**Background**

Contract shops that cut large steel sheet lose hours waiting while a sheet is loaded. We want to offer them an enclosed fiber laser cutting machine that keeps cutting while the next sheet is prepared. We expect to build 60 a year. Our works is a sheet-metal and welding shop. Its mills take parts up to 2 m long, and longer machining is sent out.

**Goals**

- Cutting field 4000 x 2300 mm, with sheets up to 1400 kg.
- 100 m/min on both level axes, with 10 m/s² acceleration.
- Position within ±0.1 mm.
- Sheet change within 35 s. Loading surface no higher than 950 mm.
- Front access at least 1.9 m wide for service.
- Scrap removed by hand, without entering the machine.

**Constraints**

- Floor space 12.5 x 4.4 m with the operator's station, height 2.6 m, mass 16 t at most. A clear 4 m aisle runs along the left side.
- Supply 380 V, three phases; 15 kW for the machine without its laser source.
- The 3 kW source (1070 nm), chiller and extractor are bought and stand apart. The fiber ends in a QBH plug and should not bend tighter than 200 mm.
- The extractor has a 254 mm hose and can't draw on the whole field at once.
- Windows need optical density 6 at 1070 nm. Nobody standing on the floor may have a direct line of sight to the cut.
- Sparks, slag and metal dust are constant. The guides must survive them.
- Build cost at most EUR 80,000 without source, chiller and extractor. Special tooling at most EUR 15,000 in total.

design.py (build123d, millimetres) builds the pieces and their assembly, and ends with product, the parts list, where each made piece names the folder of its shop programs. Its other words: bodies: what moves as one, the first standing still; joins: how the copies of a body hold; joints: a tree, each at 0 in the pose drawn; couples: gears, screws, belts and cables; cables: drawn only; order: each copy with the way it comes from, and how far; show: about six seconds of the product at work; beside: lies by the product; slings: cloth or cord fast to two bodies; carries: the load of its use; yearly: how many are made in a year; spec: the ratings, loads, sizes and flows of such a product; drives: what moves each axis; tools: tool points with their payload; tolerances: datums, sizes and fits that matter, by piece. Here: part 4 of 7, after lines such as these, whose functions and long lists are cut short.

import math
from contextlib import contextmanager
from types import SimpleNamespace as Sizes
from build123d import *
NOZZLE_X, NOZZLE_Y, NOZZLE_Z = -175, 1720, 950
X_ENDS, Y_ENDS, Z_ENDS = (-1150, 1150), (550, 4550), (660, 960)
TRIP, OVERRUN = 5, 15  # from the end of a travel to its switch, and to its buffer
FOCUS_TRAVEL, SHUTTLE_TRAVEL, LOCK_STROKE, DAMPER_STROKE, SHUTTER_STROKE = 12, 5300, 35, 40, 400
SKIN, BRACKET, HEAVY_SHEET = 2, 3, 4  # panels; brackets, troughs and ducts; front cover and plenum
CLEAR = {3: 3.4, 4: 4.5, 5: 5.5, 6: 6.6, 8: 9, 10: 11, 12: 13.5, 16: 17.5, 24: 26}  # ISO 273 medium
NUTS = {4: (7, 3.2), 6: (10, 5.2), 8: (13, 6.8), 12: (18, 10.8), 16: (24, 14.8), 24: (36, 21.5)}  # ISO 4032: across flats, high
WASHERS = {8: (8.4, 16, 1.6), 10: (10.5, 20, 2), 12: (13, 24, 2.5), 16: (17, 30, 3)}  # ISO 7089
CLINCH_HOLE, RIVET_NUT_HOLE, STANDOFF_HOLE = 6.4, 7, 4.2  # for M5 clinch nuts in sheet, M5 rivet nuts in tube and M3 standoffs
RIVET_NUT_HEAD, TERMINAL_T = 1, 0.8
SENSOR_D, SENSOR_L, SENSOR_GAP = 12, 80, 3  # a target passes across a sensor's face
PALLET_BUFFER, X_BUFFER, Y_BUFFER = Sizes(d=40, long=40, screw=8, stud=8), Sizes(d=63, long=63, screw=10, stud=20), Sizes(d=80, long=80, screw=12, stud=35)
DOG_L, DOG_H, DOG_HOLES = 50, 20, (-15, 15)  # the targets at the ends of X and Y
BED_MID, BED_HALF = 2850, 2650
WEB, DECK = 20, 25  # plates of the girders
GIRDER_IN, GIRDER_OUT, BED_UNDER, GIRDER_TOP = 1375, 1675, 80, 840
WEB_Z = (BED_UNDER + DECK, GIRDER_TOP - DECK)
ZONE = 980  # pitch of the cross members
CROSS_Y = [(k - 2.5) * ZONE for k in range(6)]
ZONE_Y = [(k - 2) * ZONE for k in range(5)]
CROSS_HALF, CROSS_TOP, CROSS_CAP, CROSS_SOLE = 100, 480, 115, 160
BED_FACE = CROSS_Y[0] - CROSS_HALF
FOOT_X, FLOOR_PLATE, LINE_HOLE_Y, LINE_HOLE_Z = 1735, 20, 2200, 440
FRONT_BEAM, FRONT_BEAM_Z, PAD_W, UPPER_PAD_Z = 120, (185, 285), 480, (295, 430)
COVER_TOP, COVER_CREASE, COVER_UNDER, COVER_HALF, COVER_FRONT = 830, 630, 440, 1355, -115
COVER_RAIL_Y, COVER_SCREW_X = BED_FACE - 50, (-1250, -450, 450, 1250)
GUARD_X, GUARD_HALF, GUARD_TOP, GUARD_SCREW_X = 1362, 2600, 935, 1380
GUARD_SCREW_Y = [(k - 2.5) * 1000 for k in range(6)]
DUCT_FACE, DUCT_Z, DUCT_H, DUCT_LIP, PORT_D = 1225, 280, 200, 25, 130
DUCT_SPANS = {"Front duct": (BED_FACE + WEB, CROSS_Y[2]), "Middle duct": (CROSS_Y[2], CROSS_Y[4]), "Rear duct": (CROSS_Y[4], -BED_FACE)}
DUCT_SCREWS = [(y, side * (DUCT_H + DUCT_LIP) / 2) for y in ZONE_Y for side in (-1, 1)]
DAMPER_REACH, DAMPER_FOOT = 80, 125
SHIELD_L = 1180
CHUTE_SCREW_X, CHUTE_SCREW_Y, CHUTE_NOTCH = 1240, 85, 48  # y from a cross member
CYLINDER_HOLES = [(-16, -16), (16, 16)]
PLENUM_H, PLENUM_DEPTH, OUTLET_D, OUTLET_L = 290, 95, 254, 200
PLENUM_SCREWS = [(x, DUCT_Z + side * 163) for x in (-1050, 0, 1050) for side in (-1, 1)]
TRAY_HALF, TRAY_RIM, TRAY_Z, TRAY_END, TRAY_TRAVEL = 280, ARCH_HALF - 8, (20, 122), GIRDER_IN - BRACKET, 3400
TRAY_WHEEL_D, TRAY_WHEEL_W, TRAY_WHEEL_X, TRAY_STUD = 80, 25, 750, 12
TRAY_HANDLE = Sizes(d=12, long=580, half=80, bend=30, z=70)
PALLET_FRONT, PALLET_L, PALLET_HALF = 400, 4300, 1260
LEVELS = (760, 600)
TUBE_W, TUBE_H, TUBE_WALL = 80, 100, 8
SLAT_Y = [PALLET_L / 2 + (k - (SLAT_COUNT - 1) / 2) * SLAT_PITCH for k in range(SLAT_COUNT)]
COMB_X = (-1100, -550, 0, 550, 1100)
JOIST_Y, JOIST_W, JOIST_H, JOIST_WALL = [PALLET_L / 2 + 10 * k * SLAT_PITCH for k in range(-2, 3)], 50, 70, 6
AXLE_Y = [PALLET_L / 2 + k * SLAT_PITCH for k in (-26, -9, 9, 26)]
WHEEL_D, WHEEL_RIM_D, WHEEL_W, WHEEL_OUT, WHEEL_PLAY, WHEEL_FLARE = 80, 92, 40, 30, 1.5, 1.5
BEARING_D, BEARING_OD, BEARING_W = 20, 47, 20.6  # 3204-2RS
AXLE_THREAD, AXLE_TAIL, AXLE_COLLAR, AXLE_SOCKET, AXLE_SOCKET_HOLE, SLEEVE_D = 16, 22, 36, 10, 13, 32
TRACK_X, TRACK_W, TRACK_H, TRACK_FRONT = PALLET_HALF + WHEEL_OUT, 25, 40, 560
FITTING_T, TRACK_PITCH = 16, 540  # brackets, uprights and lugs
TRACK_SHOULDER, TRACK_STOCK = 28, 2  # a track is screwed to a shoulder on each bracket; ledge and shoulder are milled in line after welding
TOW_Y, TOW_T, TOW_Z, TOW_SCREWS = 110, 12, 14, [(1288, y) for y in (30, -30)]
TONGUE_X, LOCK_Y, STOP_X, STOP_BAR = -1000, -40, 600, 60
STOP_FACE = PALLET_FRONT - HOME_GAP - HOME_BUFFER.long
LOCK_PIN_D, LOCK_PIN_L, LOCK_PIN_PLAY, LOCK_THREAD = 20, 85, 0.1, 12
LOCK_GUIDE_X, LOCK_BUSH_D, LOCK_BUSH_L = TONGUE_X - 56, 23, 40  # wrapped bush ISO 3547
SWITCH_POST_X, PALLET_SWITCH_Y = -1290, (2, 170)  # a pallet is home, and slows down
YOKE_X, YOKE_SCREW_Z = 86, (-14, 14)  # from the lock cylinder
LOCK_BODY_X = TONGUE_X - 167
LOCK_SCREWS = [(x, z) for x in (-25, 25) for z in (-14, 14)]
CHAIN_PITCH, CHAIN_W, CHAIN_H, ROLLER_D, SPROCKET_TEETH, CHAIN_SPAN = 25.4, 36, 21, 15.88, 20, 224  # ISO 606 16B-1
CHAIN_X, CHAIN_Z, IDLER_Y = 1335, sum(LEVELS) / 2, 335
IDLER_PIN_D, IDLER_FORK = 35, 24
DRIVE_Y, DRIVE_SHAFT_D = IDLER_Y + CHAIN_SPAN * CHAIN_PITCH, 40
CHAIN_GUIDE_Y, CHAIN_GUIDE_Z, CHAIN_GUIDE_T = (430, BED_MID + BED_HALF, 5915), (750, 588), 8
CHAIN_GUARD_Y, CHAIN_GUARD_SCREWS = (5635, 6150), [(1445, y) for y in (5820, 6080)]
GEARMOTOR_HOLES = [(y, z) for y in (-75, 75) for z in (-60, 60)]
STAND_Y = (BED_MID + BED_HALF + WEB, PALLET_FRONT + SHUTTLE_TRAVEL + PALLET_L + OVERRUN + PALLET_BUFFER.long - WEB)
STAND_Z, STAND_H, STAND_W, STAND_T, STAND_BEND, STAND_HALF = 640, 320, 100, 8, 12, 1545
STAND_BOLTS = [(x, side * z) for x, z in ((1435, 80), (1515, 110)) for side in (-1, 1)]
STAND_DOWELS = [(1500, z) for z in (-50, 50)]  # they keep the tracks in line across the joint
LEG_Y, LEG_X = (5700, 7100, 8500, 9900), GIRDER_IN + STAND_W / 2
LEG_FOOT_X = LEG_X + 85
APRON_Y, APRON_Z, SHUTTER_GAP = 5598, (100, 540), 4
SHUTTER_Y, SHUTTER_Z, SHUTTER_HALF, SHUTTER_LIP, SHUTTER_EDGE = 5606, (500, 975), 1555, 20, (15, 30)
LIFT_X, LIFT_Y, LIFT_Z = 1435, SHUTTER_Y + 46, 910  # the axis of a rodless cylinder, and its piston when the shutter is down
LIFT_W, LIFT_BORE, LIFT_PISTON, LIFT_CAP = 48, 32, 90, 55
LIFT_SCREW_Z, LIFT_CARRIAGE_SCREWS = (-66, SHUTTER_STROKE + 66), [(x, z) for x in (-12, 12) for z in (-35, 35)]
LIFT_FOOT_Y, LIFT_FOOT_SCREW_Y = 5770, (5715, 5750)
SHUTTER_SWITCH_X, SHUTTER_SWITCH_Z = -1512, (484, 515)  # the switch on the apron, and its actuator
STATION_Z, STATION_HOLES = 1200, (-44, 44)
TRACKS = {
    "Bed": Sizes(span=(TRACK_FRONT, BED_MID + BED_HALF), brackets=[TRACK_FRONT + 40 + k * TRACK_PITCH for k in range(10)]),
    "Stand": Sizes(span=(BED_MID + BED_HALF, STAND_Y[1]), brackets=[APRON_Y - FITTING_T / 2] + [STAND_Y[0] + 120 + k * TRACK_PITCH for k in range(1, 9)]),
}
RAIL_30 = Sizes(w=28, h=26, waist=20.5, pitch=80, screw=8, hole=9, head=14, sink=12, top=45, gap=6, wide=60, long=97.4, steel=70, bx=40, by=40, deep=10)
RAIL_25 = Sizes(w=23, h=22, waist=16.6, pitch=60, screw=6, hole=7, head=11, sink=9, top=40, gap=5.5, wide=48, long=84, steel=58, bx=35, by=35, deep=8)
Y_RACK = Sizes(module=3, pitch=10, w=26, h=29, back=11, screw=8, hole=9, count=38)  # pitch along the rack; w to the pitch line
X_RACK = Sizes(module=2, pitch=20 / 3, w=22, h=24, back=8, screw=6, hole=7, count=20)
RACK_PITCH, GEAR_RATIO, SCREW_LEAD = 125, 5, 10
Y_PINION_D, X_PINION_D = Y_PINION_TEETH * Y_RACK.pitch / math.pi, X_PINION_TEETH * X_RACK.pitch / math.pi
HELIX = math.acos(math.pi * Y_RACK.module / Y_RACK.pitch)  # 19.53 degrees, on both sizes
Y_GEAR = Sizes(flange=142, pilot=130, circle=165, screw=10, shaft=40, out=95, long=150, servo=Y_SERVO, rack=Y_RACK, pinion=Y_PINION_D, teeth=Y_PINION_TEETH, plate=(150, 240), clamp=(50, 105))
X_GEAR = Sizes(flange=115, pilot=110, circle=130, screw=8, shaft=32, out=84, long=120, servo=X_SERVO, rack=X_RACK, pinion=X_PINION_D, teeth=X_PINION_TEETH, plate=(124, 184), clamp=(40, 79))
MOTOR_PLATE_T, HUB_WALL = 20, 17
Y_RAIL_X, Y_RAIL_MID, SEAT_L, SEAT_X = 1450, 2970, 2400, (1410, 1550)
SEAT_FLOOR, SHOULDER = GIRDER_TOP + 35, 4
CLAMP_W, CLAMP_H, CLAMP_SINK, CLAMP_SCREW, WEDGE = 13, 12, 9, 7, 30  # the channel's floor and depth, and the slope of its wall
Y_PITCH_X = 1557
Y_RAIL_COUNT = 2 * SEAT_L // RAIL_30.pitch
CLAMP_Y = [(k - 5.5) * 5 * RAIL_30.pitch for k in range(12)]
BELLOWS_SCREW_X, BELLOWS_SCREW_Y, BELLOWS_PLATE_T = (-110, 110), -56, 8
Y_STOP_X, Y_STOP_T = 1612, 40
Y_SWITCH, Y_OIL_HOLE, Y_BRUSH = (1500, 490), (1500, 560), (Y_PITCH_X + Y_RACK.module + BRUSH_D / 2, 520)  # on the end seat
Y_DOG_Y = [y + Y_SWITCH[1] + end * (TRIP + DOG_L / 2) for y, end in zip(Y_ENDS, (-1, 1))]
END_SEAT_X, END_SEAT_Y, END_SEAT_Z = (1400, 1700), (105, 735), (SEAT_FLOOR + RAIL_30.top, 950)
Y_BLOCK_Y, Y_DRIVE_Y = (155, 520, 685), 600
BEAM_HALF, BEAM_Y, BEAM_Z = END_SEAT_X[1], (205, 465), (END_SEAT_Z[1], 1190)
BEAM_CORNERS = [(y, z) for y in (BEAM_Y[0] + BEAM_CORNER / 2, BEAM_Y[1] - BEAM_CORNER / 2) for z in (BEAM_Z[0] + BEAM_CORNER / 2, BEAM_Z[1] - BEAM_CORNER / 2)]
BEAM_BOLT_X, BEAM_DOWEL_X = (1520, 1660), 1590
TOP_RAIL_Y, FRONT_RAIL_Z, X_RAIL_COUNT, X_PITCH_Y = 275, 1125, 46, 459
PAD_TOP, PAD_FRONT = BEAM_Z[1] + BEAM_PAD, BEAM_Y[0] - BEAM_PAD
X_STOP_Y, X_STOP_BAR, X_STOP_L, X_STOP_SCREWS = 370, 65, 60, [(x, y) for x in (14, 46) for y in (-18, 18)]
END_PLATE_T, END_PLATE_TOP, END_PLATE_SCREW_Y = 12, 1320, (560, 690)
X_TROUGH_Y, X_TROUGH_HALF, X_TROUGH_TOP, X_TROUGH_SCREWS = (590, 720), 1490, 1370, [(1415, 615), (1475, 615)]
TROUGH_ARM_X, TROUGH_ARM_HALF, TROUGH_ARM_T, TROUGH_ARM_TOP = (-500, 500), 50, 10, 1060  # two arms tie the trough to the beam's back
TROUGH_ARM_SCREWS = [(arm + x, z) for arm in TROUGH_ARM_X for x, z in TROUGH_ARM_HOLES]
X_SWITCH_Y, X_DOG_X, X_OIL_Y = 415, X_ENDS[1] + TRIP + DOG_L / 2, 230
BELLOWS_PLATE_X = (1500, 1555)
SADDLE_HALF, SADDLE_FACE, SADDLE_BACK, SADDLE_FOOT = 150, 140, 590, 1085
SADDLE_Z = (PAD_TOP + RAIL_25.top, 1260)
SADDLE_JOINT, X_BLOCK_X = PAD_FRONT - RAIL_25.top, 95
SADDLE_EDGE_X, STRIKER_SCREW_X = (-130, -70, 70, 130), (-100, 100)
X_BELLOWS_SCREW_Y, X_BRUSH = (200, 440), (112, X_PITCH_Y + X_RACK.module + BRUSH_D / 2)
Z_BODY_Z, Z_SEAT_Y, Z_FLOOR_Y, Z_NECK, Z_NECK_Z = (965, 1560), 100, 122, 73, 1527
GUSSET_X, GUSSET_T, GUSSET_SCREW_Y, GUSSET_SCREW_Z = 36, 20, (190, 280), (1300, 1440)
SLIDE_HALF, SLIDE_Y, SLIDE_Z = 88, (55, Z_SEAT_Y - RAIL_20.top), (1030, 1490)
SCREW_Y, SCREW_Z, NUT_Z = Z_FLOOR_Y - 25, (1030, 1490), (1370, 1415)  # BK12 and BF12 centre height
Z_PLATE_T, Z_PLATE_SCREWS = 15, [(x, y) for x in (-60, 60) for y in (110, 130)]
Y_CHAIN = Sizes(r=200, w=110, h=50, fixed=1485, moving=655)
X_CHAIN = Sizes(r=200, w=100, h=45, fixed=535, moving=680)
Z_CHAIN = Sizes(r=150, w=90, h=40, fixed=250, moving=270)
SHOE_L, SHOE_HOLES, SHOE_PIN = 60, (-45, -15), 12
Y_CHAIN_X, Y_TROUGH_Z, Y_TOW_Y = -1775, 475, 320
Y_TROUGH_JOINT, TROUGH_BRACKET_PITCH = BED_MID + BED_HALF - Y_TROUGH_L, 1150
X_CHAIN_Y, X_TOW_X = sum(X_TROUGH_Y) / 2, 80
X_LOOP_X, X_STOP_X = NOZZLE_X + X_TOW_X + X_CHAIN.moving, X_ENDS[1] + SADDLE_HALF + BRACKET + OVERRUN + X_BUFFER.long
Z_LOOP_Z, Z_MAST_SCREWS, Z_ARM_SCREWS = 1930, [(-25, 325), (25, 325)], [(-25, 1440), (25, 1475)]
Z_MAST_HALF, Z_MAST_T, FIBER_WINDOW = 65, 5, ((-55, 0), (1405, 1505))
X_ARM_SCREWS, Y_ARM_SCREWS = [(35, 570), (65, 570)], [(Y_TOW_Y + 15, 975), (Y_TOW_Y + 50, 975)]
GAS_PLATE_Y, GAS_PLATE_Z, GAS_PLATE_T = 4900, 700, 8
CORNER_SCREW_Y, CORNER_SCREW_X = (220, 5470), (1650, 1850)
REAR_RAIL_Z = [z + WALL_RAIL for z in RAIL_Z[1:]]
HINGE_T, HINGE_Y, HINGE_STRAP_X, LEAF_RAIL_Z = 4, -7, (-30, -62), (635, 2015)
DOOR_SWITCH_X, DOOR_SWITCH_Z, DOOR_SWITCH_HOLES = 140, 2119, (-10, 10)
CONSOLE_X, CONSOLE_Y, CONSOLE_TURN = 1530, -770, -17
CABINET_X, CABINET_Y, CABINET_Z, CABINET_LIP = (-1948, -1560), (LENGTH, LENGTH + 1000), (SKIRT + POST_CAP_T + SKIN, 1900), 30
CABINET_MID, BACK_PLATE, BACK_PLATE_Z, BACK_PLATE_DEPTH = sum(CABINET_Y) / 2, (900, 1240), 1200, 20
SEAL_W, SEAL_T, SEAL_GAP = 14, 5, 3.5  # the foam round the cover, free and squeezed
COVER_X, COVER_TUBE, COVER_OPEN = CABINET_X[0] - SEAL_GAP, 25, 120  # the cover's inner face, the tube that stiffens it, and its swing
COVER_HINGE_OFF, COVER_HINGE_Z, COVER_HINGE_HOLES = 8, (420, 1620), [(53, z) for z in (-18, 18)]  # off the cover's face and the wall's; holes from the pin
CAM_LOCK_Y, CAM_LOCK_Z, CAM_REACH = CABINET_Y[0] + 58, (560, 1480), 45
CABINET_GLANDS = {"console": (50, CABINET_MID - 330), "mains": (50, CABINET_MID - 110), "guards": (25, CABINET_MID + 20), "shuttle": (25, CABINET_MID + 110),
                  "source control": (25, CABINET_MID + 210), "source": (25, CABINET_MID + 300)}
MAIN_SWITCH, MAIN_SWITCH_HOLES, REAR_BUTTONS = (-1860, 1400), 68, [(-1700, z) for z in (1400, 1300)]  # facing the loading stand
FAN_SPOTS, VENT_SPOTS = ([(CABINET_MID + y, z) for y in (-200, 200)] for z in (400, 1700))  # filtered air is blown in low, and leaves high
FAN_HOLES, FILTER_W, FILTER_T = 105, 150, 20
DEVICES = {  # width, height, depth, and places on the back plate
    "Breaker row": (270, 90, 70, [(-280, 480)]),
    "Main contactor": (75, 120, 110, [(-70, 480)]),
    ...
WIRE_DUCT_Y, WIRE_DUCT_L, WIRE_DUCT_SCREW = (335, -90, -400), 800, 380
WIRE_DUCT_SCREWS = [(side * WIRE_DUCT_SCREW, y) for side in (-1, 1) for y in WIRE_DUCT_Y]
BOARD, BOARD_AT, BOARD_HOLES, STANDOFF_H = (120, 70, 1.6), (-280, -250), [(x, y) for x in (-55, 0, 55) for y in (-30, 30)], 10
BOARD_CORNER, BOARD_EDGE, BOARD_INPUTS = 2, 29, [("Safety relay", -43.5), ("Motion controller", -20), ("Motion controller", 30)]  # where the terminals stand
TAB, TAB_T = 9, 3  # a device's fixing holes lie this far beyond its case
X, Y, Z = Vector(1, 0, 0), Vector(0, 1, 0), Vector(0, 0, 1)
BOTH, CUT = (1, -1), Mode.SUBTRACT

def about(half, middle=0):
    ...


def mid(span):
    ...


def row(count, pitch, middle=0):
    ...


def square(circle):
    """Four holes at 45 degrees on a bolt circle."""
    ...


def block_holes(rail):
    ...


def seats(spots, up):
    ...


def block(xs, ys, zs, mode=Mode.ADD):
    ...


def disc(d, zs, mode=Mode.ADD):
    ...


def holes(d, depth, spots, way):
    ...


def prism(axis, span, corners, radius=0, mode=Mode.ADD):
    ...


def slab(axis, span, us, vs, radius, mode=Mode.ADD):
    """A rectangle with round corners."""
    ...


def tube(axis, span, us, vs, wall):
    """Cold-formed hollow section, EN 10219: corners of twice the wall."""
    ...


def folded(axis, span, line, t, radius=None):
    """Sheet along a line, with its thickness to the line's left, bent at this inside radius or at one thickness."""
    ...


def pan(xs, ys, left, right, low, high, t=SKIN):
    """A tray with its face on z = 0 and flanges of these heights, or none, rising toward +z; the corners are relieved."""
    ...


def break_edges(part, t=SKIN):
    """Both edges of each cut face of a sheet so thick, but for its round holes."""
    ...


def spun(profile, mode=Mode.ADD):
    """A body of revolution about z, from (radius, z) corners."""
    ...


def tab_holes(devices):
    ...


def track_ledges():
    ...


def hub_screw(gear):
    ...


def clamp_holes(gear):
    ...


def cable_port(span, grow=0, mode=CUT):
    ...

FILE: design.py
# ---- Electrical compartment


def make_cabinet_shell():
    (front, back), (near, far) = CABINET_X, CABINET_Y
    with BuildPart() as shell:
        folded(Z, CABINET_Z, [(front, near + CABINET_LIP), (front, near), (back, near), (back, far), (front, far), (front, far - CABINET_LIP)], SKIN)
        cable_port((near, near + SKIN))
        holes(CLEAR[5], SKIN, [(-x, near, REAR_RAIL_Z[0]) for x in CORNER_SCREW_X], Y)
        holes(CLINCH_HOLE, SKIN, [(COVER_X - SKIN - COVER_HINGE_OFF + u, far, z + v) for z in COVER_HINGE_Z for u, v in COVER_HINGE_HOLES], -Y)
        holes(22.3, SKIN, [(x, far, z) for x, z in REAR_BUTTONS + [MAIN_SWITCH]], -Y)
        holes(CLEAR[5], SKIN, [(MAIN_SWITCH[0] + x, far, MAIN_SWITCH[1] + z) for x, z in main_switch_holes()], -Y)
        break_edges(shell)
    return shell.part


def main_switch_holes():
    return [(x, y) for x in about(MAIN_SWITCH_HOLES / 2) for y in about(MAIN_SWITCH_HOLES / 2)]


def make_main_switch():
    """It lies behind the wall, whose inner face is z = 0, and its shaft goes through."""
    with BuildPart() as switch:
        slab(Z, (-12, 0), about(42), about(42), 5)
        block(about(30), about(38), (-80, -12))
        block(about(4), about(4), (0, 20))
        holes(5, 12, [(x, y, 0) for x, y in main_switch_holes()], -Z)
    return switch.part


def make_main_switch_handle():
    with BuildPart() as handle:
        slab(Z, (0, 6), about(44), about(44), 6)
        disc(66, (6, 22))
        block(about(8), about(32), (22, 40))
        block(about(4.1), about(4.1), (0, 19), CUT)
        holes(CLEAR[5], 6, [(x, y, 0) for x, y in main_switch_holes()], Z)
    return handle.part


def cabinet_feet():
    return [(x, y) for x in (CABINET_X[0] + 50, CABINET_X[1] - 70) for y in (CABINET_Y[0] + 250, CABINET_Y[1] - 50)]


def make_cabinet_lid(floor):
    with BuildPart() as lid:
        slab(Z, (0, SKIN), CABINET_X, CABINET_Y, 2 * SKIN)
        if floor:
            holes(CLEAR[12], SKIN, [(x, y, 0) for x, y in cabinet_feet()], Z)
            for m, y in CABINET_GLANDS.values():
                holes(m + 0.4, SKIN, [(mid(CABINET_X), y, 0)], Z)
        break_edges(lid)
    return lid.part


def make_cabinet_lip():
    """It carries the seal's seat along the roof and the floor."""
    with BuildPart() as lip:
        block((CABINET_X[0], CABINET_X[0] + SKIN), (CABINET_Y[0] + CABINET_LIP, CABINET_Y[1] - CABINET_LIP), (0, CABINET_LIP))
    return lip.part


def fan_holes():
    return [(u, v) for u in about(FAN_HOLES / 2) for v in about(FAN_HOLES / 2)]


def make_cabinet_cover():
    """The cabinet's door."""
    face = COVER_X - SKIN
    with BuildPart() as cover:
        slab(X, (face, COVER_X), (CABINET_Y[0] + 2, CABINET_Y[1]), CABINET_Z, 4)
        break_edges(cover)
        holes(CLEAR[5], SKIN, [(face, CABINET_Y[1] + COVER_HINGE_OFF - u, z + v) for z in COVER_HINGE_Z for u, v in COVER_HINGE_HOLES], X)
        holes(22.3, SKIN, [(face, CAM_LOCK_Y, z) for z in CAM_LOCK_Z], X)
        holes(116, SKIN, [(face, y, z) for y, z in FAN_SPOTS + VENT_SPOTS], X)
        holes(CLEAR[4], SKIN, [(face, y + u, z + v) for y, z in FAN_SPOTS + VENT_SPOTS for u, v in fan_holes()], X)
    return cover.part


def make_cover_tube(length):
    with BuildPart() as stiffener:
        tube(Z, about(length / 2), (0, COVER_TUBE), about(COVER_TUBE / 2), SKIN)
    return stiffener.part


def make_cabinet_seal():
    (near, far), (low, top), edge = CABINET_Y, CABINET_Z, 10
    with BuildPart() as seal:
        for inset, mode in ((edge, Mode.ADD), (edge + SEAL_W, CUT)):
            block((COVER_X, COVER_X + SEAL_T), (near + inset, far - inset), (low + inset, top - inset), mode)
    return seal.part


def make_cover_hinge():
    """The leaf on the cabinet's wall, with the pin and the lugs that stop the cover."""
    off = COVER_HINGE_OFF
    with BuildPart() as leaf:
        block((10, 65), (-off, HINGE_T - off), about(30))
        for span in ((12, 30), (-30, -12)):
            disc(14, span)
            block((0, 16), (HINGE_T - off, HINGE_T), span)
            with Locations(Rot(0, 0, -COVER_OPEN)):
                block((-2, off - HINGE_T), (-18, 0), span)
        disc(8, about(30))
        holes(CLEAR[5], HINGE_T, [(u, -off, v) for u, v in COVER_HINGE_HOLES], Y)
    return leaf.part


def make_cover_hinge_leaf():
    off = COVER_HINGE_OFF
    with BuildPart() as leaf:
        block((off - HINGE_T, off), (-65, -off - 1), about(30))
        block((0, off), (-off - 1, 0), about(11.9))
        disc(2 * off, about(11.9))
        disc(8.1, about(30), CUT)
        holes(5, HINGE_T, [(off, -u, v) for u, v in COVER_HINGE_HOLES], -X)
    return leaf.part


def make_cam_lock():
    """Its housing: z runs into the cabinet from the cover's outer face. Two pegs end the quarter turn."""
    with BuildPart() as housing:
        spun([(7.05, -5), (14, -5), (14, 0), (11, 0), (11, 18), (5.05, 18), (5.05, 4), (7.05, 4)])
        block((1, 4), (-10, -8), (18, 22))
        block((-10, -8), (1, 4), (18, 22))
    return housing.part


def make_cam_lock_spindle():
    """With a square at each end, for the key and for the tongue."""
    with BuildPart() as shaft:
        spun([(0, 1), (7, 1), (7, 3.9), (5, 3.9), (5, 18.1), (0, 18.1)])
        block(about(4), about(4), (-5, 1))
        block(about(3.5), about(3.5), (18.1, 21.8))
        holes(5, 12, [(0, 0, 21.8)], -Z)
    return shaft.part


def make_cam_lock_tongue():
    """Cranked, toward +x; it bears behind the cabinet's lip."""
    seat = 2 * SKIN + SEAL_GAP
    with BuildPart() as tongue:
        disc(15.8, (18.1, 22))
        prism(Y, about(8), [(0, 18.1), (18, 18.1), (18, seat), (CAM_REACH, seat), (CAM_REACH, seat + 4), (22, seat + 4), (22, 22), (0, 22)])
        block(about(3.55), about(3.55), (18.1, 22), CUT)
        for side in BOTH:  # lead-ins, which draw the cover onto its seal
            prism(X, (24, CAM_REACH), [(side * 3, seat), (side * 8, seat), (side * 8, seat + 2)], mode=CUT)
    return tongue.part


def make_air_filter():
    """A grille over a filter mat, which isn't drawn."""
    with BuildPart() as grille:
        slab(Z, (0, FILTER_T), about(FILTER_W / 2), about(FILTER_W / 2), 6)
        disc(124, (0, FILTER_T - 3), CUT)
        for y in row(9, 11):
            block(about(45), about(4, y), (0, FILTER_T), CUT)
        holes(CLEAR[4], FILTER_T, [(u, v, 0) for u, v in fan_holes()], Z)
    return grille.part


def make_cabinet_fan():
    """With its finger guard on z = 0."""
    with BuildPart() as fan:
        slab(Z, (0, 38), about(60), about(60), 6)
        disc(114, (2, 38), CUT)
        with BuildSketch():
            with GridLocations(10, 1, 11, 1):
                Rectangle(7, 114)
            Circle(57, mode=Mode.INTERSECT)
            Circle(24, mode=CUT)
        extrude(amount=2, mode=CUT)
        disc(48, (2, 34))
        with PolarLocations(40, 7):
            with Locations((0, 0, 20)):
                Box(36, 26, 1.5, rotation=(40, 0, 0))
        holes(4, 12, [(u, v, 0) for u, v in fan_holes()], Z)
    return fan.part


def make_back_plate():
    """Its face lies on z = 0, with the devices toward -z."""
    with BuildPart() as plate:
        pan(about(BACK_PLATE[0] / 2), about(BACK_PLATE[1] / 2), *[BACK_PLATE_DEPTH] * 4)
        holes(CLINCH_HOLE, SKIN, [(-x, y, 0) for x, y in tab_holes(DEVICES) + WIRE_DUCT_SCREWS], Z)
        holes(STANDOFF_HOLE, SKIN, [(-BOARD_AT[0] - x, BOARD_AT[1] + y, 0) for x, y in BOARD_HOLES], Z)
    return plate.part


def make_device(w, h, d, spots):
    """A bought case with two fixing tabs, a recessed face and a row of terminals along its lower edge."""
    with BuildPart() as device:
        block(about(w / 2), about(h / 2), (0, d))
        block(about(12), about(h / 2 + 2 * TAB), (0, TAB_T))
        block(about(0.35 * w), (0.1 * h, 0.35 * h), (d - 2, d), CUT)
        block(about(w / 2), (-h / 2, 18 - h / 2), (d - 16, d), CUT)
        holes(5, 4, [(x, 9 - h / 2, d - 16) for x in row(max(w // 18, 2), 17)], -Z)
        holes(CLEAR[5], TAB_T, [(0, y, 0) for y in about(h / 2 + TAB)], Z)
    return device.part


def make_wire_duct():
    with BuildPart() as duct:
        block(about(WIRE_DUCT_L / 2), about(25), (0, 60))
        block(about(WIRE_DUCT_L / 2), about(23), (TAB_T, 60), CUT)
        with Locations((0, 0, 35)):
            with GridLocations(30, 1, WIRE_DUCT_L // 30, 1):
                Box(12, 50, 50, mode=CUT)
        holes(CLEAR[5], TAB_T, [(x, 0, 0) for x in about(WIRE_DUCT_SCREW)], Z)
    return duct.part


def make_valve_board():
    with BuildPart() as board:
        slab(Z, (0, BOARD[2]), about(BOARD[0] / 2), about(BOARD[1] / 2), BOARD_CORNER)
        holes(3.2, BOARD[2], [(x, y, 0) for x, y in BOARD_HOLES], Z)
    return board.part


# ---- How the machine goes together: each call places copies, and notes their body, joins and step

PLACES, BODIES, JOINS, ORDER = {}, {"bed": []}, [], []
moving, bench = ["bed"], [ORDER]
WORLD = Location()


@contextmanager
def body(name):
    moving.append(name)
    yield
    moving.pop()


def way_of(frame, way):
    return [round(c, 4) + 0 for c in (frame * Pos(way)).position - frame.position]


@contextmanager
def group(frame, way=None, travel=None, **words):
    """What is put in here is built aside, and then comes in as one."""
    bench.append([])
    yield
    steps = bench.pop()
    name = f"{steps[0]['put'][0].lstrip('@')} set"
    bench[-1] += [{"group": name, "steps": steps}, {"put": [f"@{name}"], **({"from": way_of(frame, way), "travel": travel} if way else {}), **words}]


def put(name, frame, way=None, travel=300, at=(WORLD,), on=(), by="weld", **how):
    """Copies come in from the side 'way' of their frame; without one, together with the last. They are joined to those under 'on'."""
    places = PLACES.setdefault(name, [])
    copies = [f"{name}-{len(places) + k + 1}" for k in range(len(at))]
    places += [frame * (spot if isinstance(spot, Location) else Pos(spot)) for spot in at]
    BODIES.setdefault(moving[-1], []).extend(copies)
    JOINS.extend([copy, other, by] for copy in copies for other in on)
    if how:
        bench[-1].append({"put": copies[:], **how})
    elif way:
        bench[-1].append({"put": copies[:], "from": way_of(frame, way), "travel": travel})
    else:
        bench[-1][-1]["put"] += copies
    return copies


def weld_pairs(copies, others):
    JOINS.extend([copy, other, "weld"] for copy, other in zip(copies, others))


def fastener(name, locked=False):
    """Thread lock goes on all that ride on a moving body, and on those that shake."""
    return name + ", thread lock" * (locked or moving[-1] != "bed")


def screws(m, length, frame, spots, up, kind="Cap", room=10, locked=False):
    return put(fastener(f"{kind} screw M{m}x{length}", locked), frame, up, length + room, seats(spots, up))


def slot_screws(m, length, frame, spots, up, room=10):
    put(f"Washer M{m}", frame, up, 8, seats(spots, up))
    screws(m, length, frame, [Vector(spot) + up * WASHERS[m][2] for spot in spots], up, room=room, locked=True)


def buttons(m, length, frame, spots, up):
    return screws(m, length, frame, spots, up, "Button")


def nuts(m, frame, spots, up):
    return put(fastener(f"Nut M{m}"), frame, up, 2 * m + 10, seats(spots, up))


def clinch_nuts(frame, spots, up, sheet):
    put("Clinch nut", frame, up, 12, seats(spots, up), sheet, "press")


def grommets(name, frame, spots, up):
    put(name, frame, up, 15, seats(spots, up))


def fit_switches(frame, faces, way, side, wall_behind):
    """Inductive switches that look this way, each screwed in from this side to its gap, and locked by a nut on its wall."""
    put("Inductive switch", frame, side, SENSOR_L, seats(faces, way))
    put("Switch nut", frame, side, SENSOR_L, seats([Vector(face) - way * wall_behind for face in faces], side))


def fit_dogs(frames):
    for frame in frames:
        put("Switch dog", frame, Z, 50)
        screws(5, 25, frame, [(x, 0, DOG_H - 6) for x in DOG_HOLES], Z)


def fit_earth(name, frame, metal):
    """A stud of its own on this copy, with z off its face."""
    put("Earth stud", frame, Z, 20, on=metal)
    EARTHS[name] = frame * Pos(0, 0, 2)
    put("Ring terminal", EARTHS[name], Z, 20)
    nuts(6, EARTHS[name], [(0, 0, TERMINAL_T)], Z)


EARTHS = {}


def wall(origin, inward):
    return Plane(origin=origin, x_dir=Z.cross(inward), z_dir=inward).location


def turned(side):
    """The left side is the right one turned about z."""
    return Rot(0, 0, 90 - 90 * side)


def flipped(side, z=0):
    """The left side is the right one turned over about y, at this height."""
    return Pos(0, 0, z) * Rot(0, 90 - 90 * side, 0)


def placed(part, name):
    return [place * part for place in PLACES[name]]


BED, BRIDGE, SADDLE = Pos(0, BED_MID, 0), Pos(0, NOZZLE_Y, 0), Pos(NOZZLE_X, NOZZLE_Y, 0)
CONSOLE = Pos(CONSOLE_X, CONSOLE_Y, 0) * Rot(0, 0, CONSOLE_TURN)
SIDE_NAME = {1: "right", -1: "left"}
PALLETS = {"upper pallet": Pos(0, PALLET_FRONT, LEVELS[0]), "lower pallet": Pos(0, PALLET_FRONT + SHUTTLE_TRAVEL, LEVELS[1])}
TRAYS = {f"tray {k + 1}": BED * Pos(0, y, 0) for k, y in enumerate(ZONE_Y)}
SPINDLES = []  # the hinges that turn all round: name, the body that carries it, and a frame with z along its axis


def spindle(name, frame):
    SPINDLES.append((name, moving[-1], frame))
    return body(name)


def weld_track_brackets(name, side, wall_copies):
    brackets = put("Track bracket", turned(side), -X, 200, [(0, side * y, 0) for y in TRACKS[name].brackets], wall_copies)
    if side > 0:
        put(f"{name} chain guide", WORLD, -X, 200, [(CHAIN_X, 0, z) for z in CHAIN_GUIDE_Z], brackets if name == "Bed" else brackets[:1])
    return brackets


def fit_tracks(name, lift):
    for side in BOTH:
        put(f"{name} track", WORLD, at=[(side * TRACK_X, 0, z) for z in track_ledges()], path=[[0, 0, lift], [-side * 200, 0, 0]])
        slot_screws(8, 40, WORLD, [(side * (TRACK_X - TRACK_W / 2), y, z + TRACK_SHOULDER / 2) for y in TRACKS[name].brackets for z in track_ledges()], -side * X)


def weld_girder(side, cross_members):
    """The left one stands on pads, with an arch for each scrap tray."""
    girder, kind, roofs = BED * turned(side), "Girder" if side > 0 else "Arched", []
    with group(girder, X, 400):
        if side > 0:
            soles = put("Girder sole", girder, Z, on=SOLES)
            inner = put("Girder inner web", girder, Z, on=soles + cross_members)
            inside = put("Girder rib", girder, X, at=[(0, y, 0) for y in sorted(CROSS_Y + ZONE_Y)], on=soles + inner)
        else:
            inner = put("Arched inner web", girder, Z, on=cross_members)
            soles = put("Sole pad", girder, -Z, 60, [Pos(0, y, BED_UNDER + DECK / 2) * Rot(180 * (y < 0), 0, 0) for y in CROSS_Y], inner)
            roofs = put("Arch roof", girder, X, at=[(0, y, 0) for y in ZONE_Y], on=inner)
            inside = put("Girder rib", girder, X, at=[(0, y, 0) for y in CROSS_Y], on=inner) + put("Arch rib", girder, X, at=[(0, y, 0) for y in ZONE_Y], on=inner)
            weld_pairs(soles + inside + 2 * roofs, SOLES[::-1] + soles + roofs + soles[:-1] + soles[1:])
        outer = put(f"{kind} outer web", girder, X, on=soles + inside + roofs)
        for name, end in (("Girder front end", -side), ("Girder rear end", side)):
            inside += put(name, girder, end * Y, at=[(0, end * (BED_HALF - WEB / 2), 0)], on=soles * (side > 0) + inner + outer)
        deck = put("Girder deck", girder, Z, on=inner + outer + inside)
    return inner, outer, deck


def weld_bed():
    webs, decks, outer_webs, caps, faces = {}, {}, {}, CAPS, []
    for y in CROSS_Y:
        frame, pair = BED * Pos(0, y, 0), []
        sole = put("Cross sole", frame, Z, 600, [(0, 0, BED_UNDER)])
        for end in (-1, 1):
            name = {(CROSS_Y[0], -1): "Front cross web", (CROSS_Y[-1], 1): "Rear cross web"}.get((y, end), "Cross web")
            pair += put(name, frame, Z, 600, [(0, end * (CROSS_HALF - WEB / 2), 0)], sole)
        caps += put("Cross cap", frame, Z, at=[(0, 0, CROSS_TOP - WEB)], on=pair)
        faces += pair
        SOLES.extend(sole)
    for end in BOTH:
        weld_pairs(put("End chute", BED, -end * Y, 100, [Pos(0, y, 0) * turned(end) for y in ZONE_Y]), faces[2::2] if end > 0 else faces[1::2])
    for side in BOTH:
        webs[side], outer_webs[side], decks[side] = weld_girder(side, faces + caps)
    inner = webs[1] + webs[-1]
    beam = put("Front beam", BED, -Y, at=[(0, BED_FACE, 0)], on=faces[:1] + inner)
    put("Lower pad", BED, -Y, at=[(0, CROSS_Y[0] - CROSS_SOLE, BED_UNDER)], on=beam + SOLES[:1])
    put("Upper pad", BED, -Y, at=[(0, BED_FACE, UPPER_PAD_Z[0])], on=faces[:1])
    put("Cover rail", BED, -Y, at=[Pos(0, COVER_RAIL_Y, COVER_TOP - HEAVY_SHEET - 20), Pos(0, COVER_RAIL_Y, COVER_UNDER + HEAVY_SHEET + 20) * Rot(180, 0, 0)], on=inner)
    put("Pallet stop", WORLD, Z, 500, [(side * STOP_X, STOP_FACE, 0) for side in BOTH], caps[:1])
    put("Idler post", WORLD, -X, 100, [(x, IDLER_Y, 0) for x in about(IDLER_FORK + FITTING_T / 2, CHAIN_X)], caps[:1])
    put("Switch post", WORLD, Z, 500, [(SWITCH_POST_X, PALLET_FRONT, 0)], caps[:1])
    put("Lock post", WORLD, Z, 500, [(LOCK_BODY_X, PALLET_FRONT + LOCK_Y - 20, 0)], caps[:1])
    put("Lock guide", WORLD, Z, 500, [(LOCK_GUIDE_X, PALLET_FRONT + LOCK_Y, 0)], caps[:1])
    for side in BOTH:
        weld_track_brackets("Bed", side, webs[side])
        for name, end in (("Rail seat A", 1), ("Rail seat B", -1)):
            put(name, Pos(0, Y_RAIL_MID, 0) * turned(side), Z, on=decks[side])
        put("Y stop", turned(side), Z, at=[(Y_STOP_X, side * (y + end * Y_STOP_T / 2), 0) for y, end in y_stop_faces()], on=decks[side])
    shelf = put("Trough bracket", WORLD, -X, at=[(-GIRDER_OUT, y, Y_TROUGH_Z) for y in row(5, TROUGH_BRACKET_PITCH, Y_TROUGH_JOINT)], on=outer_webs[-1])
    for end in BOTH:
        put("Y trough", Pos(Y_CHAIN_X, Y_TROUGH_JOINT, Y_TROUGH_Z), -X, at=[turned(end)], on=shelf[::end][:3])
    fit_earth("bed", GAS_PLATE * Pos(-255, -88, 0) * Rot(0, 0, 90), put("Gas plate", GAS_PLATE, Z, on=outer_webs[-1]))


def y_stop_faces():
    room = BELLOWS_PLATE_T + OVERRUN + Y_BUFFER.long
    return (Y_ENDS[0] + END_SEAT_Y[0] - room, -1), (Y_ENDS[1] + END_SEAT_Y[1] + room, 1)


SOLES, CAPS = [], []
GAS_PLATE = wall((-GIRDER_OUT - GAS_PLATE_T, GAS_PLATE_Y, GAS_PLATE_Z), -X)


def stand_on_feet(spots, under):
    """M24 feet, each with a nut under its plate and one on top."""
    for x, y in spots:
        with group(WORLD, -Z, 80):
            foot = put("Machine foot", WORLD, Z, at=[(x, y, FLOOR_PLATE)])
            put("Nut M24", WORLD, Z, 100, [(x, y, under - NUTS[24][1])])
        nuts(24, WORLD, [(x, y, WEB_Z[0])], Z)
        JOINS.append(foot + put("Floor plate", WORLD, -Z, 30, [(x, y, 0)]) + ["rests"])


def fit_devices(frame, devices):
    for name, (w, h, d, spots) in devices.items():
        put(name, frame, Z, 220, [(x, y, 0) for x, y in spots])
    buttons(5, 10, frame, [(x, y, TAB_T) for x, y in tab_holes(devices)], Z)

def fit_extraction():
    for side in BOTH:
        duct = BED * flipped(side, DUCT_Z)
        for name in DUCT_SPANS:
            ports = [y for y in ZONE_Y if DUCT_SPANS[name][0] < y < DUCT_SPANS[name][1]]
            with group(duct, Y, 2 * BED_HALF):
                sheet = put(name, duct, Y)
                clinch_nuts(duct, [(DUCT_FACE + BRACKET, y + end * DAMPER_FOOT, 0) for y in ports for end in BOTH], X, sheet)
                if name == "Rear duct":
                    put("Duct flange", duct, Y, 50, [(0, -BED_FACE, 0)], sheet)
        buttons(6, 16, duct, [(GIRDER_IN - BRACKET, y, z) for y, z in DUCT_SCREWS], -X)
        for k, y in enumerate(ZONE_Y):
            frame = duct * Plane(origin=(DUCT_FACE, y, 0), x_dir=-side * Y, z_dir=-X).location
            name = f"{SIDE_NAME[side]} damper {k + 1}"
            with group(frame, Z, 200):
                put("Damper bracket", frame, Z)
                cylinder = put("Damper cylinder", frame, Z)
                with body(name):
                    rod = put("Damper rod", frame)
                screws(6, 12, frame, [(x, y, DAMPER_REACH - BRACKET) for x, y in CYLINDER_HOLES], -Z, locked=True)
                with body(name):
                    put("Damper plate", frame, -Z)
                    screws(8, 16, frame, [(0, 0, 0)], -Z)
            screws(5, 10, frame, [(end * DAMPER_FOOT, 0, BRACKET) for end in BOTH], Z, "Button", locked=True)
            DAMPERS.append((name, frame, cylinder + rod))
    rear = BED * Pos(0, -BED_FACE, 0)
    with group(rear, Y, 300):
        put("Exhaust spigot", rear, Y, at=seats([(0, PLENUM_DEPTH, DUCT_Z)], Y), on=put("Plenum", rear, Y))
    buttons(6, 12, rear, [(x, HEAVY_SHEET, z) for x, z in PLENUM_SCREWS], Y)
    for k, y in enumerate(ZONE_Y):
        for side in BOTH:
            chute = BED * Pos(0, y, 0) * turned(side)
            put("Side chute", chute, path=[[-side * 150, 0, 0], [0, 0, 500]])
            buttons(6, 12, chute, [(CHUTE_SCREW_X, ear, CROSS_TOP + BRACKET) for ear in about(ZONE / 2 - CHUTE_SCREW_Y)], Z)
    for y, cap in zip(CROSS_Y[1:], CAPS[1:]):
        put("Heat shield", BED, Z, 500, [(x, y, CROSS_TOP) for x in row(2, SHIELD_L + 4)], [cap], "rests")


def roll_in_trays():
    for name, frame in TRAYS.items():
        with body(name), group(frame, -X, TRAY_TRAVEL):
            tray = put("Scrap tray", frame, Z)
            ends = {side: put("Tray end", frame, side * X, 50, [(side * (TRAY_END + BRACKET / 2), 0, 0)], tray) for side in BOTH}
            put("Tray handle", frame, -X, 50, [(-GIRDER_IN, 0, TRAY_HANDLE.z)], ends[-1])
            for k, (x, side) in enumerate((x, side) for x in about(TRAY_WHEEL_X) for side in BOTH):
                hub = frame * seats([(x, side * TRAY_HALF, TRAY_WHEEL_D / 2)], side * Y)[0]
                put("Tray wheel stud", hub, Z, 60)
                with spindle(f"{name} wheel {k + 1}", hub):
                    put("Tray wheel", hub)
                nuts(TRAY_STUD, hub, [(0, 0, -BRACKET)], -Z)


DAMPERS = []


def fit_lock_and_stops():
    frame = Pos(LOCK_BODY_X, PALLET_FRONT + LOCK_Y, CHAIN_Z)
    put("Lock bush", WORLD, X, 60, seats([(LOCK_GUIDE_X, PALLET_FRONT + LOCK_Y, z) for z in LEVELS], X), ["Lock guide-1"], "press")
    with group(frame, path=[[-80, 0, 0], [0, 0, 400]]):
        put("Lock cylinder", frame, Y)
        with body("lock"):
            put("Lock slide", frame)
            put("Lock yoke", frame, X)
            screws(6, 25, frame, [(YOKE_X + FITTING_T, 0, z) for z in YOKE_SCREW_Z], X)
            put("Lock pin", frame, X, 100, seats([(YOKE_X + FITTING_T, 0, z - CHAIN_Z) for z in LEVELS], X))
            nuts(LOCK_THREAD, frame, [(YOKE_X, 0, z - CHAIN_Z) for z in LEVELS], -X)
    screws(6, 50, frame, [(x, 20, z) for x, z in LOCK_SCREWS], Y)
    put("Home buffer", WORLD, Y, 60, seats([(side * STOP_X, STOP_FACE, z) for z in LEVELS for side in BOTH], Y))
    for y, end in y_stop_faces():
        put("Y buffer", WORLD, -end * Y, 60, seats([(side * Y_STOP_X, y, mid(END_SEAT_Z)) for side in BOTH], -end * Y))
    face = -PALLET_HALF - SENSOR_GAP
    fit_switches(WORLD, [(face, PALLET_FRONT + y, z) for y in PALLET_SWITCH_Y for z in LEVELS], X, X, face - SWITCH_POST_X)


def fit_wheel(frame, wheel, name):
    """A wheel on its bearing and axle, with z outward from the bearing's middle."""
    low, high = about(BEARING_W / 2)
    with group(frame, Z, 200):
        with spindle(name, frame):
            hub = put(wheel, frame, Z)
            put("Bearing outer ring", frame, Z, 40, [(0, 0, low)], hub, "press")
        inner = put("Bearing inner ring", frame, at=[(0, 0, low)])
        with body(name):
            put("Bore circlip", frame, Z, 30, [(0, 0, high + 0.05)])
        put("Wheel axle", frame, -Z, 60, on=inner, by="press")
        put("Shaft circlip", frame, Z, 30, [(0, 0, high + 0.05)])
    put(f"Washer M{AXLE_THREAD}", frame, -Z, AXLE_TAIL + 5, seats([(0, 0, -WHEEL_OUT - TUBE_W)], -Z))
    nuts(AXLE_THREAD, frame, [(0, 0, -WHEEL_OUT - TUBE_W - WASHERS[AXLE_THREAD][2])], -Z)


def fit_stand():
    tie_z = mid((WEB_Z[0], STAND_Z - STAND_H / 2))
    with group(WORLD, Y, 500):
        legs, apron_seats = {}, []
        for side in BOTH:
            frame = flipped(side, STAND_Z)
            beam = put("Stand drive beam" if side > 0 else "Stand beam", frame, side * Z)
            put("Stand flange", frame, -Y, at=[(0, STAND_Y[0] - WEB, 0)], on=beam)
            put("Stand flange", frame, Y, at=[(0, STAND_Y[1], 0)], on=beam)
            spots = [(side * LEG_X, y, 0) for y in LEG_Y]
            legs[side] = put("Stand leg", WORLD, -Z, at=spots, on=beam)
            weld_pairs(put("Leg plate", turned(side), -Z, at=[(0, side * y, 0) for y in LEG_Y]), legs[side])
            apron_seats += beam + weld_track_brackets("Stand", side, beam)[:1]
        for y, right, left in list(zip(LEG_Y, legs[1], legs[-1]))[1:]:  # the exhaust hose passes between the first legs
            put("Stand tie", WORLD, Y, at=[(0, y, tie_z)], on=[right, left])
        put("Apron", WORLD, -Z, 90, on=apron_seats)
        fit_tracks("Stand", lift=30)
        put("Shutter switch", SHUTTER_SWITCH, Z, 50)
        buttons(4, 12, SHUTTER_SWITCH, [(x, 0, -HEAVY_SHEET) for x in DOOR_SWITCH_HOLES], -Z)
    for k, side in enumerate(BOTH):
        screws(16, 40, WORLD, [(side * x, STAND_Y[0], STAND_Z + z) for x, z in STAND_BOLTS], Y)
        put("Dowel", WORLD, Y, 60, seats([(side * x, STAND_Y[0], STAND_Z + z) for x, z in STAND_DOWELS], -Y), [f"Stand flange-{2 * k + 1}", f"Girder rear end-{k + 1}"], "press")
    stand_on_feet([(side * LEG_FOOT_X, y) for side in BOTH for y in LEG_Y], WEB_Z[0] - WEB)


SHUTTER_SWITCH = wall((SHUTTER_SWITCH_X, APRON_Y + HEAVY_SHEET, SHUTTER_SWITCH_Z[0]), Y)
LIFTS = {side: Pos(side * LIFT_X, LIFT_Y, LIFT_Z) for side in BOTH}
STATION = wall((LIFT_X, LIFT_Y + LIFT_W / 2 + STAND_T, STATION_Z), Y)


def hang_shutter():
    with group(WORLD, Z, 500):
        with body("shutter"):
            put("Shutter edge", WORLD, Y, 50, on=put("Shutter", WORLD, Y))
            magnet = wall((SHUTTER_SWITCH_X, SHUTTER_Y + SKIN, SHUTTER_SWITCH_Z[1]), Y)
            put("Door magnet", magnet, Z, 50)
            buttons(4, 10, magnet, [(x, 0, -SKIN) for x in DOOR_SWITCH_HOLES], -Z)
        for side, lift in LIFTS.items():
            put("Shutter cylinder", lift, Y, 100)
            with body("shutter"):
                put("Shutter carriage", lift)
                buttons(5, 10, lift, [(x, SHUTTER_Y - LIFT_Y, z) for x, z in LIFT_CARRIAGE_SCREWS], -Y)
            put("Shutter post", WORLD, Y, 100, [(side * LIFT_X, 0, 0)])
            screws(8, 20, lift, [(0, LIFT_W / 2 + STAND_T, z) for z in LIFT_SCREW_Z], Y, locked=True)
    slot_screws(8, 20, WORLD, [(side * LIFT_X, y, STAND_Z + STAND_H / 2 + STAND_T) for side in BOTH for y in LIFT_FOOT_SCREW_Y], Z)
    put("Stop station", STATION, Z, 50)
    buttons(5, 10, STATION, [(0, y, TAB_T) for y in STATION_HOLES], Z)


def fit_shuttle_drive():
    case = Pos(GIRDER_IN + STAND_T, DRIVE_Y, CHAIN_Z)
    drive, idler = (Plane(origin=(CHAIN_X, y, CHAIN_Z), x_dir=Y, z_dir=X).location for y in (DRIVE_Y, IDLER_Y))
    with spindle("idler sprocket", idler):
        put("Idler sprocket", idler, -X)
    put("Idler pin", idler, -Z, 100, [(0, 0, GIRDER_IN - CHAIN_X - 90)])
    screws(8, 16, idler, [(0, IDLER_PIN_D / 2 + 16, z) for z in about(IDLER_FORK + FITTING_T / 2)], Y, "Set", 20, locked=True)
    with spindle("drive sprocket", drive):
        put("Drive sprocket", drive, Y)
    put("Gearmotor", case, X)
    with body("drive sprocket"):
        put("Gearmotor shaft", case)
        screws(8, 16, drive, [(DRIVE_SHAFT_D / 2 + 19, 0, 22)], X, "Set")
    slot_screws(12, 25, case, [(-STAND_T, y, z) for y, z in GEARMOTOR_HOLES], -X, room=200)
    put("Roller chain", idler, in_place="threaded")


def fit_pallet(name, frame):
    with body(name):
        with group(frame, Y, STAND_Y[1] + 100 - frame.position.Y, aside={pin: [-LOCK_STROKE, 0, 0] for pin in BODIES["lock"]}):
            sides = put("Pallet side", frame, Z, at=[(side * (PALLET_HALF - TUBE_W / 2), 0, 0) for side in BOTH])
            for side, tube_copy in zip(BOTH, sides):
                put("Axle sleeve", frame, side * X, 100, seats([(side * (PALLET_HALF - TUBE_W / 2), y, 0) for y in AXLE_Y], X), [tube_copy])
            ends = put("Pallet end", frame, Z, at=[(0, y, 0) for y in (TUBE_W / 2, PALLET_L - TUBE_W / 2)], on=sides)
            joists = put("Pallet joist", frame, Z, at=[(0, y, 0) for y in JOIST_Y], on=sides)
            combs = put("Comb", frame, Z, at=[(x, 0, 0) for x in COMB_X], on=ends + joists)
            put("Tow lug", frame, X, at=[(0, TOW_Y, 0)], on=sides[:1])
            put("Lock tongue", frame, -Y, at=[(TONGUE_X, 0, 0)], on=ends[:1])
            for side in BOTH:
                for k, y in enumerate(AXLE_Y):
                    wheel = frame * seats([(side * TRACK_X, y, 0)], side * X)[0]
                    fit_wheel(wheel, "Guide wheel" if side > 0 else "Plain wheel", f"{name} {SIDE_NAME[side]} wheel {k + 1}")
            slats = put("Slat", frame, Z, 100, [(0, y, 0) for y in SLAT_Y], combs[::2], "rests")
        pitches = (frame.position.Y + TOW_Y - IDLER_Y) // CHAIN_PITCH + 0.5  # the dog's middle tooth stands between two rollers
        dog = Pos(0, IDLER_Y + pitches * CHAIN_PITCH, frame.position.Z)
        with group(dog, path=way_to_lug(frame, 20, 260)):
            put("Tow dog", dog, X, 50, on=put("Tow plate", dog, Z))
        for x, y in TOW_SCREWS:
            for piece, z, lift in (("Washer M12", 0, 8), (fastener("Cap screw M12x30"), WASHERS[12][2], 31)):
                put(piece, frame, at=[(x, TOW_Y + y, TOW_Z + TOW_T + z)], path=way_to_lug(frame, lift, TOW_Y + y + 26))
    return slats


def way_to_lug(pallet, lift, ahead):
    """The lower pallet's lug lies under the upper track, and is reached from before the pallet."""
    return [[0, 0, 300]] if pallet.position.Z == LEVELS[0] else [[0, 0, lift], [0, -ahead, 0], [-300, 0, 0], [0, 0, 400]]


def close_stand():
    end = Pos(0, STAND_Y[1] + WEB, STAND_Z)
    with group(end, Y, 300):
        put("Stand end", end, Y)
        put("Large buffer", end, -Y, 60, seats([(side * STOP_X, 0, z - STAND_Z) for z in LEVELS for side in BOTH], -Y))
    for side in BOTH:
        screws(16, 50, end, [(side * x, -WEB, z) for x, z in STAND_BOLTS], -Y)
        nuts(16, end, [(side * x, STAND_T, z) for x, z in STAND_BOLTS], Y)
    top = Pos(0, 0, STAND_Z + STAND_H / 2)
    put("Chain guard", top, Z, 100)
    buttons(6, 10, top, [(x, y, SKIN) for x, y in CHAIN_GUARD_SCREWS], Z)


def fit_rail(name, frame, rail, count, length, blocks, carried):
    """A rail along x of its frame; its blocks are run on from the end."""
    put(f"{name} rail", frame, Z, 100)
    screws(rail.screw, length, frame, [(x, 0, rail.h - rail.sink) for x in row(count, rail.pitch)], Z)
    with body(carried):
        for x in sorted(blocks):
            put(f"{name} block", frame, X, count * rail.pitch / 2 - x + rail.long, [(x, 0, 0)])


def fit_rack(axis, name, frame, rack, length):
    RACKS[name] = Sizes(copy=put(f"{axis} rack", frame, Z, 100)[0], frame=frame)
    screws(rack.screw, length, frame, [(x, rack.back - rack.w, rack.h - rack.screw - 1) for x in row(rack.count, RACK_PITCH)], Z)


def fit_rack_drive(axis, name, frame, gear, sockets):
    """Motor plate, reducer, pinion and servo, with z = 0 on the reducer's face. The pinion is lowered beside the rack, and slid into mesh."""
    motor, servo, rack = frame * Pos(0, 0, gear.long) * Rot(0, 0, sockets), gear.servo, RACKS[name].frame
    centre = (rack.inverse() * frame).position
    rolled = centre.X - (centre.Z - gear.out) * math.tan(HELIX)
    meshed = rack * Pos(centre) * Rot(0, 0, -90 - math.degrees(2 * rolled / gear.pinion))
    with group(frame, path=[way_of(rack, Y * 3 * gear.rack.module), [0, 0, 150]]):
        case = put(f"{axis} reducer", frame, Z)
        with spindle(f"{name} pinion", frame):
            output = put(f"{axis} reducer output", meshed)
        with spindle(f"{name} rotor", frame):
            hub = put(f"{axis} reducer input", frame)
            put("Cap screw M6x20", frame, X, servo.flange, seats([(8, *hub_screw(gear))], X))
        put(f"{axis} motor plate", frame, -Z, 120)
        screws(gear.screw, 25, frame, [(x, y, gear.screw + 1 - MOTOR_PLATE_T) for x, y in square(gear.circle)], -Z)
        with body(f"{name} pinion"):
            pinion = put(f"{axis} pinion", meshed, -Z, 60, on=output, by="press")
    slot_screws(gear.screw, 45 if axis == "Y" else 40, frame, [(x, y, 0) for x, y in clamp_holes(gear)], Z)
    stator = put(f"{axis} servo", motor, Z, 100)
    with body(f"{name} rotor"):
        rotor = put(f"{axis} servo rotor", motor, on=hub, by="clamp")
    screws(servo.screw, 40 if axis == "Y" else 30, motor, [(x, y, servo.lip) for x, y in square(servo.circle)], Z)
    GEARS[name] = Sizes(case=case[0], output=output[0], hub=hub[0], pinion=pinion[0], motor=stator + rotor, sockets=motor)


RACKS, GEARS = {}, {}


def fit_y_guides():
    for side in BOTH:
        seat = Pos(0, Y_RAIL_MID, SEAT_FLOOR) * turned(side)
        flank = Y_RAIL_X - RAIL_30.w / 2
        put("Rail clamp", seat, Z, 50, [(flank, y, SHOULDER) for y in CLAMP_Y])
        screws(5, 16, seat, [(flank - CLAMP_SCREW, y, SHOULDER - 6) for y in CLAMP_Y], Z)
        fit_rail("Y", Pos(side * Y_RAIL_X, Y_RAIL_MID, SEAT_FLOOR) * Rot(0, 0, -90), RAIL_30, Y_RAIL_COUNT, 30, [Y_RAIL_MID - NOZZLE_Y - y for y in Y_BLOCK_Y], "bridge")
        fit_rack("Y", f"{SIDE_NAME[side]} Y", seat * Pos(Y_PITCH_X, 0, 0) * Rot(0, 0, -90), Y_RACK, 35)
        fit_dogs([Pos(side * Y_SWITCH[0], y, SEAT_FLOOR + SHOULDER) * Rot(0, 0, 90) for y in Y_DOG_Y])
        put("Side guard", BED * turned(side), Z)
        buttons(6, 12, BED * turned(side), [(GUARD_SCREW_X, y, GIRDER_TOP + SKIN) for y in GUARD_SCREW_Y], Z)


def fit_bridge():
    low, top = END_SEAT_Z
    under = [y for y, z in BEAM_CORNERS[::2]]
    with group(BRIDGE, Z, 400):
        beam = put("Beam", BRIDGE, Z)
        for side in BOTH:
            seat = put(f"{SIDE_NAME[side].title()} end seat", BRIDGE, -Z)
            screws(10, 40, BRIDGE, [(side * x, y, low + 11) for x in BEAM_BOLT_X for y in under], -Z)
            put("Dowel", BRIDGE, -Z, 60, [(side * BEAM_DOWEL_X, y, low + 5) for y in under], seat + beam, "press")
            put("Y rack brush", BRIDGE, -Z, 30, [(side * Y_BRUSH[0], Y_BRUSH[1], low)])
        blocks = [NOZZLE_X + side * X_BLOCK_X for side in BOTH]
        fit_rail("X", BRIDGE * Pos(0, TOP_RAIL_Y, PAD_TOP), RAIL_25, X_RAIL_COUNT, 25, blocks, "saddle")
        fit_rail("X", BRIDGE * Pos(0, PAD_FRONT, FRONT_RAIL_Z) * Rot(90, 0, 0), RAIL_25, X_RAIL_COUNT, 25, blocks, "saddle")
        fit_rack("X", "X", BRIDGE * Pos(0, X_PITCH_Y, PAD_TOP), X_RACK, 30)
    screws(8, 30, BRIDGE, [(side * Y_RAIL_X + v, y + u, top - 9) for side in BOTH for y in Y_BLOCK_Y for u, v in block_holes(RAIL_30)], Z)
    for side in BOTH:
        for y, way in zip(END_SEAT_Y, (-Y, Y)):
            put("Bellows plate", BRIDGE * Pos(Y * y + way * BELLOWS_PLATE_T / 2), way, 30, [turned(side)])
            buttons(6, 20, BRIDGE * Pos(way * BELLOWS_PLATE_T), [(side * x, y, mid(END_SEAT_Z)) for x in BELLOWS_PLATE_X], way)
        face = SEAT_FLOOR + SHOULDER + DOG_H + SENSOR_GAP
        fit_switches(BRIDGE, [(side * Y_SWITCH[0], Y_SWITCH[1], face)], -Z, Z, top - face)
        fit_dogs([BRIDGE * Pos(side * X_DOG_X, X_SWITCH_Y, BEAM_Z[1])])
        fit_rack_drive("Y", f"{SIDE_NAME[side]} Y", BRIDGE * Pos(side * (Y_PITCH_X + Y_PINION_D / 2), Y_DRIVE_Y, top + MOTOR_PLATE_T), Y_GEAR, -90)
        stop = BRIDGE * Pos(side * X_STOP_X, X_STOP_Y, PAD_TOP) * turned(side)
        put("X stop", stop, Z, 100)
        screws(8, 70, stop, [(x, y, X_STOP_BAR - 9) for x, y in X_STOP_SCREWS], Z)
        put("X buffer", stop, -X, 50, seats([(0, 0, X_STOP_BAR / 2)], -X))
        out = side * (BEAM_HALF + END_PLATE_T)
        put("Beam end plate", BRIDGE, side * X, 100, [(out - side * END_PLATE_T / 2, 0, 0)])
        screws(8, 30, BRIDGE, [(out, y, z) for y, z in BEAM_CORNERS + [(y, mid(END_SEAT_Z)) for y in END_PLATE_SCREW_Y]], side * X)
        jack = (Y_DRIVE_Y, top + MOTOR_PLATE_T / 2)
        screws(8, 50, BRIDGE, [(side * (Y_PITCH_X + (Y_PINION_D + Y_GEAR.plate[0]) / 2 + 50), *jack)], side * X, "Set")
        nuts(8, BRIDGE, [(out, *jack)], side * X)
    put("Y tow arm", BRIDGE, -X, 100)
    buttons(6, 12, BRIDGE, [(-BEAM_HALF - END_PLATE_T - BRACKET, y, z) for y, z in Y_ARM_SCREWS], -X)
    with group(BRIDGE, Z, 500):
        put("X trough arm", BRIDGE, -Z, at=[(x, 0, 0) for x in TROUGH_ARM_X], on=put("X trough", BRIDGE, Z))
    slot_screws(8, 25, BRIDGE, [(x, BEAM_Y[1] + TROUGH_ARM_T, z) for x, z in TROUGH_ARM_SCREWS], Y)
    buttons(6, 12, BRIDGE, [(side * x, y, top + BRACKET) for x, y in X_TROUGH_SCREWS for side in BOTH], Z)


def fit_saddle():
    low, top = SADDLE_Z
    with group(SADDLE, Z, 100):
        put("Saddle top", SADDLE, Z)
        put("Saddle striker", SADDLE, -Z)
        screws(6, 30, SADDLE, [(x, X_STOP_Y, top - 7) for x in STRIKER_SCREW_X], Z)
        put("X rack brush", SADDLE, -Z, 30, [(*X_BRUSH, low)])
        put("Gusset", SADDLE, Z, at=[(side * GUSSET_X, 0, 0) for side in BOTH])
        screws(8, 30, SADDLE, [(side * GUSSET_X, y, low + 9) for side in BOTH for y in GUSSET_SCREW_Y], -Z)
    screws(6, 25, SADDLE, [(side * X_BLOCK_X + u, TOP_RAIL_Y + v, top - 7) for side in BOTH for u, v in block_holes(RAIL_25)], Z)
    put("Saddle front", SADDLE, -Y)
    screws(6, 20, SADDLE, [(side * X_BLOCK_X + u, SADDLE_FACE + 7, FRONT_RAIL_Z + v) for side in BOTH for u, v in block_holes(RAIL_25)], -Y)
    screws(8, 30, SADDLE, [(x, SADDLE_FACE + 9, mid(SADDLE_Z)) for x in SADDLE_EDGE_X], -Y)
    for side in BOTH:
        put("X bellows plate", SADDLE, side * X, 50, [(side * (SADDLE_HALF + BRACKET / 2), 0, 0)])
        buttons(5, 12, SADDLE, [(side * (SADDLE_HALF + BRACKET), y, mid(SADDLE_Z)) for y in X_BELLOWS_SCREW_Y], side * X)
    face = BEAM_Z[1] + DOG_H + SENSOR_GAP
    fit_switches(SADDLE, [(0, X_SWITCH_Y, face)], -Z, Z, top - face)
    fit_rack_drive("X", "X", SADDLE * Pos(0, X_PITCH_Y + X_PINION_D / 2, top + MOTOR_PLATE_T) * Rot(0, 0, 90), X_GEAR, 180)
    put("X tow arm", SADDLE, Z, 100)
    buttons(6, 12, SADDLE, [(x, y, top + BRACKET) for x, y in X_ARM_SCREWS], Z)
    put("Z mast", SADDLE, Z, 100)
    screws(6, 16, SADDLE, [(x, y, top + Z_MAST_T) for x, y in Z_MAST_SCREWS], Z)


CHAINS = {  # sizes, frame, and the bodies at the fixed and the moving end
    "Y": (Y_CHAIN, Pos(Y_CHAIN_X, NOZZLE_Y + Y_TOW_Y - Y_CHAIN.moving, Y_TROUGH_Z + BRACKET) * Rot(0, 0, -90), "bed", "bridge"),
    "X": (X_CHAIN, Pos(X_LOOP_X, NOZZLE_Y + X_CHAIN_Y, END_SEAT_Z[1] + BRACKET), "bridge", "saddle"),
    "Z": (Z_CHAIN, SADDLE * Plane(origin=(0, SLIDE_Y[0] + 2 * Z_CHAIN.r - BRACKET, Z_LOOP_Z), x_dir=Z, z_dir=-Y).location, "saddle", "Z slide"),
}
SLINGS, SHOES = [], {axis: [] for axis in CHAINS}


def fit_shoe(axis, towed):
    chain, frame, *bodies = CHAINS[axis]
    x, z = (-chain.moving, 2 * chain.r) if towed else (-chain.fixed, 0)
    t = Z_MAST_T if axis == "Z" and not towed else BRACKET
    with body(bodies[towed]):
        SHOES[axis] += put(f"{axis} chain shoe", frame, Z, 45, [(x, 0, z)])
        buttons(5, t + 5, frame, [(x + hole, 0, z - t) for hole in SHOE_HOLES], -Z)


SCREW_AXIS = SADDLE * Pos(0, SCREW_Y, 0)
Z_MOTOR = SCREW_AXIS * Pos(0, 0, Z_BODY_Z[1] + Z_PLATE_T) * Rot(0, 0, -90)
